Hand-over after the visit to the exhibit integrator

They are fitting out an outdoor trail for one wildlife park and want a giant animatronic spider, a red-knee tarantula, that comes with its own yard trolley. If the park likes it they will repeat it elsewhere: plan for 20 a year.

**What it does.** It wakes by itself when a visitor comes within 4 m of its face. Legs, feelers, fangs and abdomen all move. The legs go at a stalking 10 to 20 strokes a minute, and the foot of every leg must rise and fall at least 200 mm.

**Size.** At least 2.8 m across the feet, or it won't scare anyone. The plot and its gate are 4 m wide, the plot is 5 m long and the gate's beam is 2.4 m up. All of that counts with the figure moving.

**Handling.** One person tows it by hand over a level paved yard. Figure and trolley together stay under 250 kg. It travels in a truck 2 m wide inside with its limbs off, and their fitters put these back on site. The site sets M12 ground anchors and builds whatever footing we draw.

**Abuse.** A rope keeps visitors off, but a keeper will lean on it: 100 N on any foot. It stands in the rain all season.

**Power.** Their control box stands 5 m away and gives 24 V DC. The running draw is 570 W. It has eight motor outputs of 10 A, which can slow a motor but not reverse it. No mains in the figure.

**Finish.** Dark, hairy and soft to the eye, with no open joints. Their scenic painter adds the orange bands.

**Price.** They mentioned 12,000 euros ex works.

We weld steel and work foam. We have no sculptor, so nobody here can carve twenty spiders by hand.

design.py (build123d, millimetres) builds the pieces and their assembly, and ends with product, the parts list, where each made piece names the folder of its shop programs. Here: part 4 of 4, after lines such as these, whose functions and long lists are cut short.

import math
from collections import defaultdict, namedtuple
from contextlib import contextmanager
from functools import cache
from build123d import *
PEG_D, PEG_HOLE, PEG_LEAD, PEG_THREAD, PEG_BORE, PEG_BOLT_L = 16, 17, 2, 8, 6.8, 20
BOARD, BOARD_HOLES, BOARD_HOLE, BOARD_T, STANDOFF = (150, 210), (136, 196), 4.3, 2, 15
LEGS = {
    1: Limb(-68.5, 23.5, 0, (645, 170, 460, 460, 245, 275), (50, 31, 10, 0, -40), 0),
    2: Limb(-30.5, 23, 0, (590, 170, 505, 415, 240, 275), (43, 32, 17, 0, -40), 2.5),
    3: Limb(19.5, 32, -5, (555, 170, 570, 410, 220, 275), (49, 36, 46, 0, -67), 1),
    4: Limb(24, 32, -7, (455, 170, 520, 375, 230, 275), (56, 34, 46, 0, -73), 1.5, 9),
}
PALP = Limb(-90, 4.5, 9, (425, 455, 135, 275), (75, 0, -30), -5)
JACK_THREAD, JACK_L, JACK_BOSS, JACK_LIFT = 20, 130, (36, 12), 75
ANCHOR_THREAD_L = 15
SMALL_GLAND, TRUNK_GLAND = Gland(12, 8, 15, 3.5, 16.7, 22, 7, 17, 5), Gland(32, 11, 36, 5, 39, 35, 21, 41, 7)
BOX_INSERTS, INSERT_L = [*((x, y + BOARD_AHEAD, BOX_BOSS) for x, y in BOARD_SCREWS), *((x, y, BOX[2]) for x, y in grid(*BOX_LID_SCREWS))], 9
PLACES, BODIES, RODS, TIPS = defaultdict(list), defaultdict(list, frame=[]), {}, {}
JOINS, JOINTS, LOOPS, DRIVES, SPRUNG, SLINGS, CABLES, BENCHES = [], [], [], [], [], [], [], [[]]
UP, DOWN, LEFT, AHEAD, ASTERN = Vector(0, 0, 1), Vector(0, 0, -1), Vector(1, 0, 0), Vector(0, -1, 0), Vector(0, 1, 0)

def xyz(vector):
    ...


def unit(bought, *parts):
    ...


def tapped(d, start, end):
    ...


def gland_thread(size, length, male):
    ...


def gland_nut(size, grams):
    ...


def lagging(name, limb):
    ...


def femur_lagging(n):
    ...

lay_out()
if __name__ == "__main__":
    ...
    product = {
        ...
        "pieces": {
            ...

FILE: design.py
            **unit("spring pin ISO 8752 8x70", ("Stop pin", "spring steel", "blackened steel", 17)),
            **unit("shim ring 10 x 16 x 1, steel, DIN 988", ("Shim ring", "steel", "bright steel", 1)),
            **unit("heavy washer 8.4 x 23 x 4, steel, black zinc plated, DIN 6340", ("Hold-down washer", "zinc steel", "blackened steel", 11)),
            "Hold-down bolt, thread lock": {"bought": f"ISO4017 M{PEG_THREAD}x{PEG_BOLT_L}", "finish": "blackened steel"},  # class 8.8, black zinc plated
            **unit("brass board spacer M4 x 15, male and female",
                   ("Standoff", "brass", "brass", 5, [tapped(4, (0, 0, STANDOFF), (0, 0, STANDOFF - 9)), {**tapped(4, (0, 0, 0), (0, 0, -8)), "male": True}])),
            **unit("grooved anchor for tension springs, M8, zinc plated", ("Spring anchor", "steel C45", "zinc steel", 18, [{**tapped(8, (0, 0, 0), (0, 0, -ANCHOR_THREAD_L)), "male": True}])),
            **{name: piece for title, limb in [*((f"Leg {n}", LEGS[n]) for n in LEGS), ("Palp", PALP)] for name, piece in lagging(title, limb).items()},
            **{name: piece for n in LEGS for name, piece in femur_lagging(n).items()},
            "Zip": {"bought": "black nylon zip fastener no. 8, cut to 770", "material": "PA6", "finish": "#24262b plastic", "grams": 25, "flexible": True},
            "Cable tie": {"bought": "nylon cable tie 7.6 x 300, UV stable", "material": "PA6", "finish": "black plastic", "grams": 4, "flexible": True},
            "Motor cable tie": {"bought": "nylon cable tie 7.6 x 300, UV stable", "material": "PA6", "finish": "black plastic", "grams": 3, "flexible": True},
            **unit("Hall sensor with bias magnet, flat case, 24 V 10 mA, NPN, 3 mm range", ("Hall switch", "PBT", "black plastic", 8)),
            **unit("passive infrared sensor, barrel 24 mm, 24 V 15 mA, 0.5 to 5 m, IP65", ("Infrared sensor", "ABS", "black plastic", 25)),
            **unit("power inlet: circular connector, flange socket with back shell and cable gland, 24 V DC supply on 2 x 70 A contacts, and 22 x 10 A, IP67", ("Supply socket", "zinc alloy", "black paint", 170)),
            **unit("polycarbonate enclosure 300 x 230 x 86, IP66, with brass inserts, drilled for its glands",
                   ("Board box", "polycarbonate", "light grey plastic", 630, [tapped(4, at, (*at[:2], at[2] - INSERT_L)) for at in BOX_INSERTS])),
            **unit("lid with foamed-in gasket for polycarbonate enclosure 300 x 230, IP66", ("Box lid", "polycarbonate", "light grey plastic", 310)),
            **unit("nylon cable gland M32 x 1.5 with 11 mm of thread, clamps 13 to 21 mm, IP68", ("Gland M32", "PA6", "grey plastic", 32, gland_thread(TRUNK_GLAND, -TRUNK_GLAND.thread_l, True))),
            **gland_nut(SMALL_GLAND, 0.8),
            **gland_nut(TRUNK_GLAND, 5),
            "Gland M12": {"bought": "GLAND M12"},
            "Jack stud": {"bought": f"ROD M{JACK_THREAD}x{JACK_L}"},
            **{name: {"bought": f"ROD M{d}x{length}"} for name, (d, length) in RODS.items()},
            **{name: {"bought": f"{standard} {name.split()[-1]}"} for name in PLACES
               for kind, standard in (("Bolt", "ISO4017"), ("Screw", "ISO4762"), ("Set screw", "ISO4026"), ("Lock nut", "ISO7040"), ("Jam nut", "ISO4035"), ("Washer", "ISO7089")) if name.startswith(f"{kind} M")},
        },
        "bodies": BODIES,
        "joins": JOINS,  # all welds are MIG fillets
        "joints": JOINTS,
        "loops": LOOPS,
        "drives": DRIVES,
        "springs": SPRUNG,
        "slings": SLINGS,
        # The control box stands 5 m away and is left out: 30 mA breaker, 24 V 1500 W (62 A) supply, controller, seven low-side PWM channels, sound,
        # and the stop button, which drops a contactor in the motor rail. Its lead ends at the supply socket, whose shell earths the frame.
        # Motor rail    24 V, 23.5 A with all motors at rated load, 46 A with all at their limits: socket (70 A), 2 x 10 mm2 in the trunk cable, board J1 (XT90)
        # Sensor rail   24 V, 0.1 A: fuse F8 on the board
        # Fang motor    1.5 A, limited to 3 A     F1 5 A, J11, 2 x 1.5 mm2, back through J2.1 to PWM channel 1
        # Palp motor    3.5 A, limited to 7 A     F2 10 A, J12, 2 x 1.5 mm2, J2.2, channel 2
        # Leg motors    3.5 A, limited to 7 A     F3 to F6 10 A, J13 to J16, 2 x 1.5 mm2, J2.3 to J2.6, channels 3 to 6
        # Abdomen motor 4.5 A, limited to 8 A     F7 10 A, J17, 2 x 1.5 mm2, J2.7, channel 7
        # Infrared sensor J21 and seven Hall switches J22 to J28, 3 x 0.25 mm2, on through J3 to the controller's inputs
        "cables": CABLES,
        "order": BENCHES[0],
        "show": [
            {"move": {"fang crank": 180, "palp crank": 100}, "seconds": 1.2, "steady": True},
            {"move": {**{f"leg {n} crank": 360 for n in LEGS}, "abdomen crank": 360, "fang crank": 1080, "palp crank": 630}, "seconds": 6, "steady": True},
        ],
        "spec": {
            "grams": 173000,
            "volts": 24,
            "watts": 570,
            # There is no payload, and a rope keeps visitors off: these are a keeper's hand on a foot, on the right side, where it asks most
            "loads": [{"on": pipe, "newtons": 100, "way": xyz(DOWN), "at": xyz(TIPS[pipe])} for pipe in ("Shin pipe 1-2", "Palp pipe-2")],
        },
    }
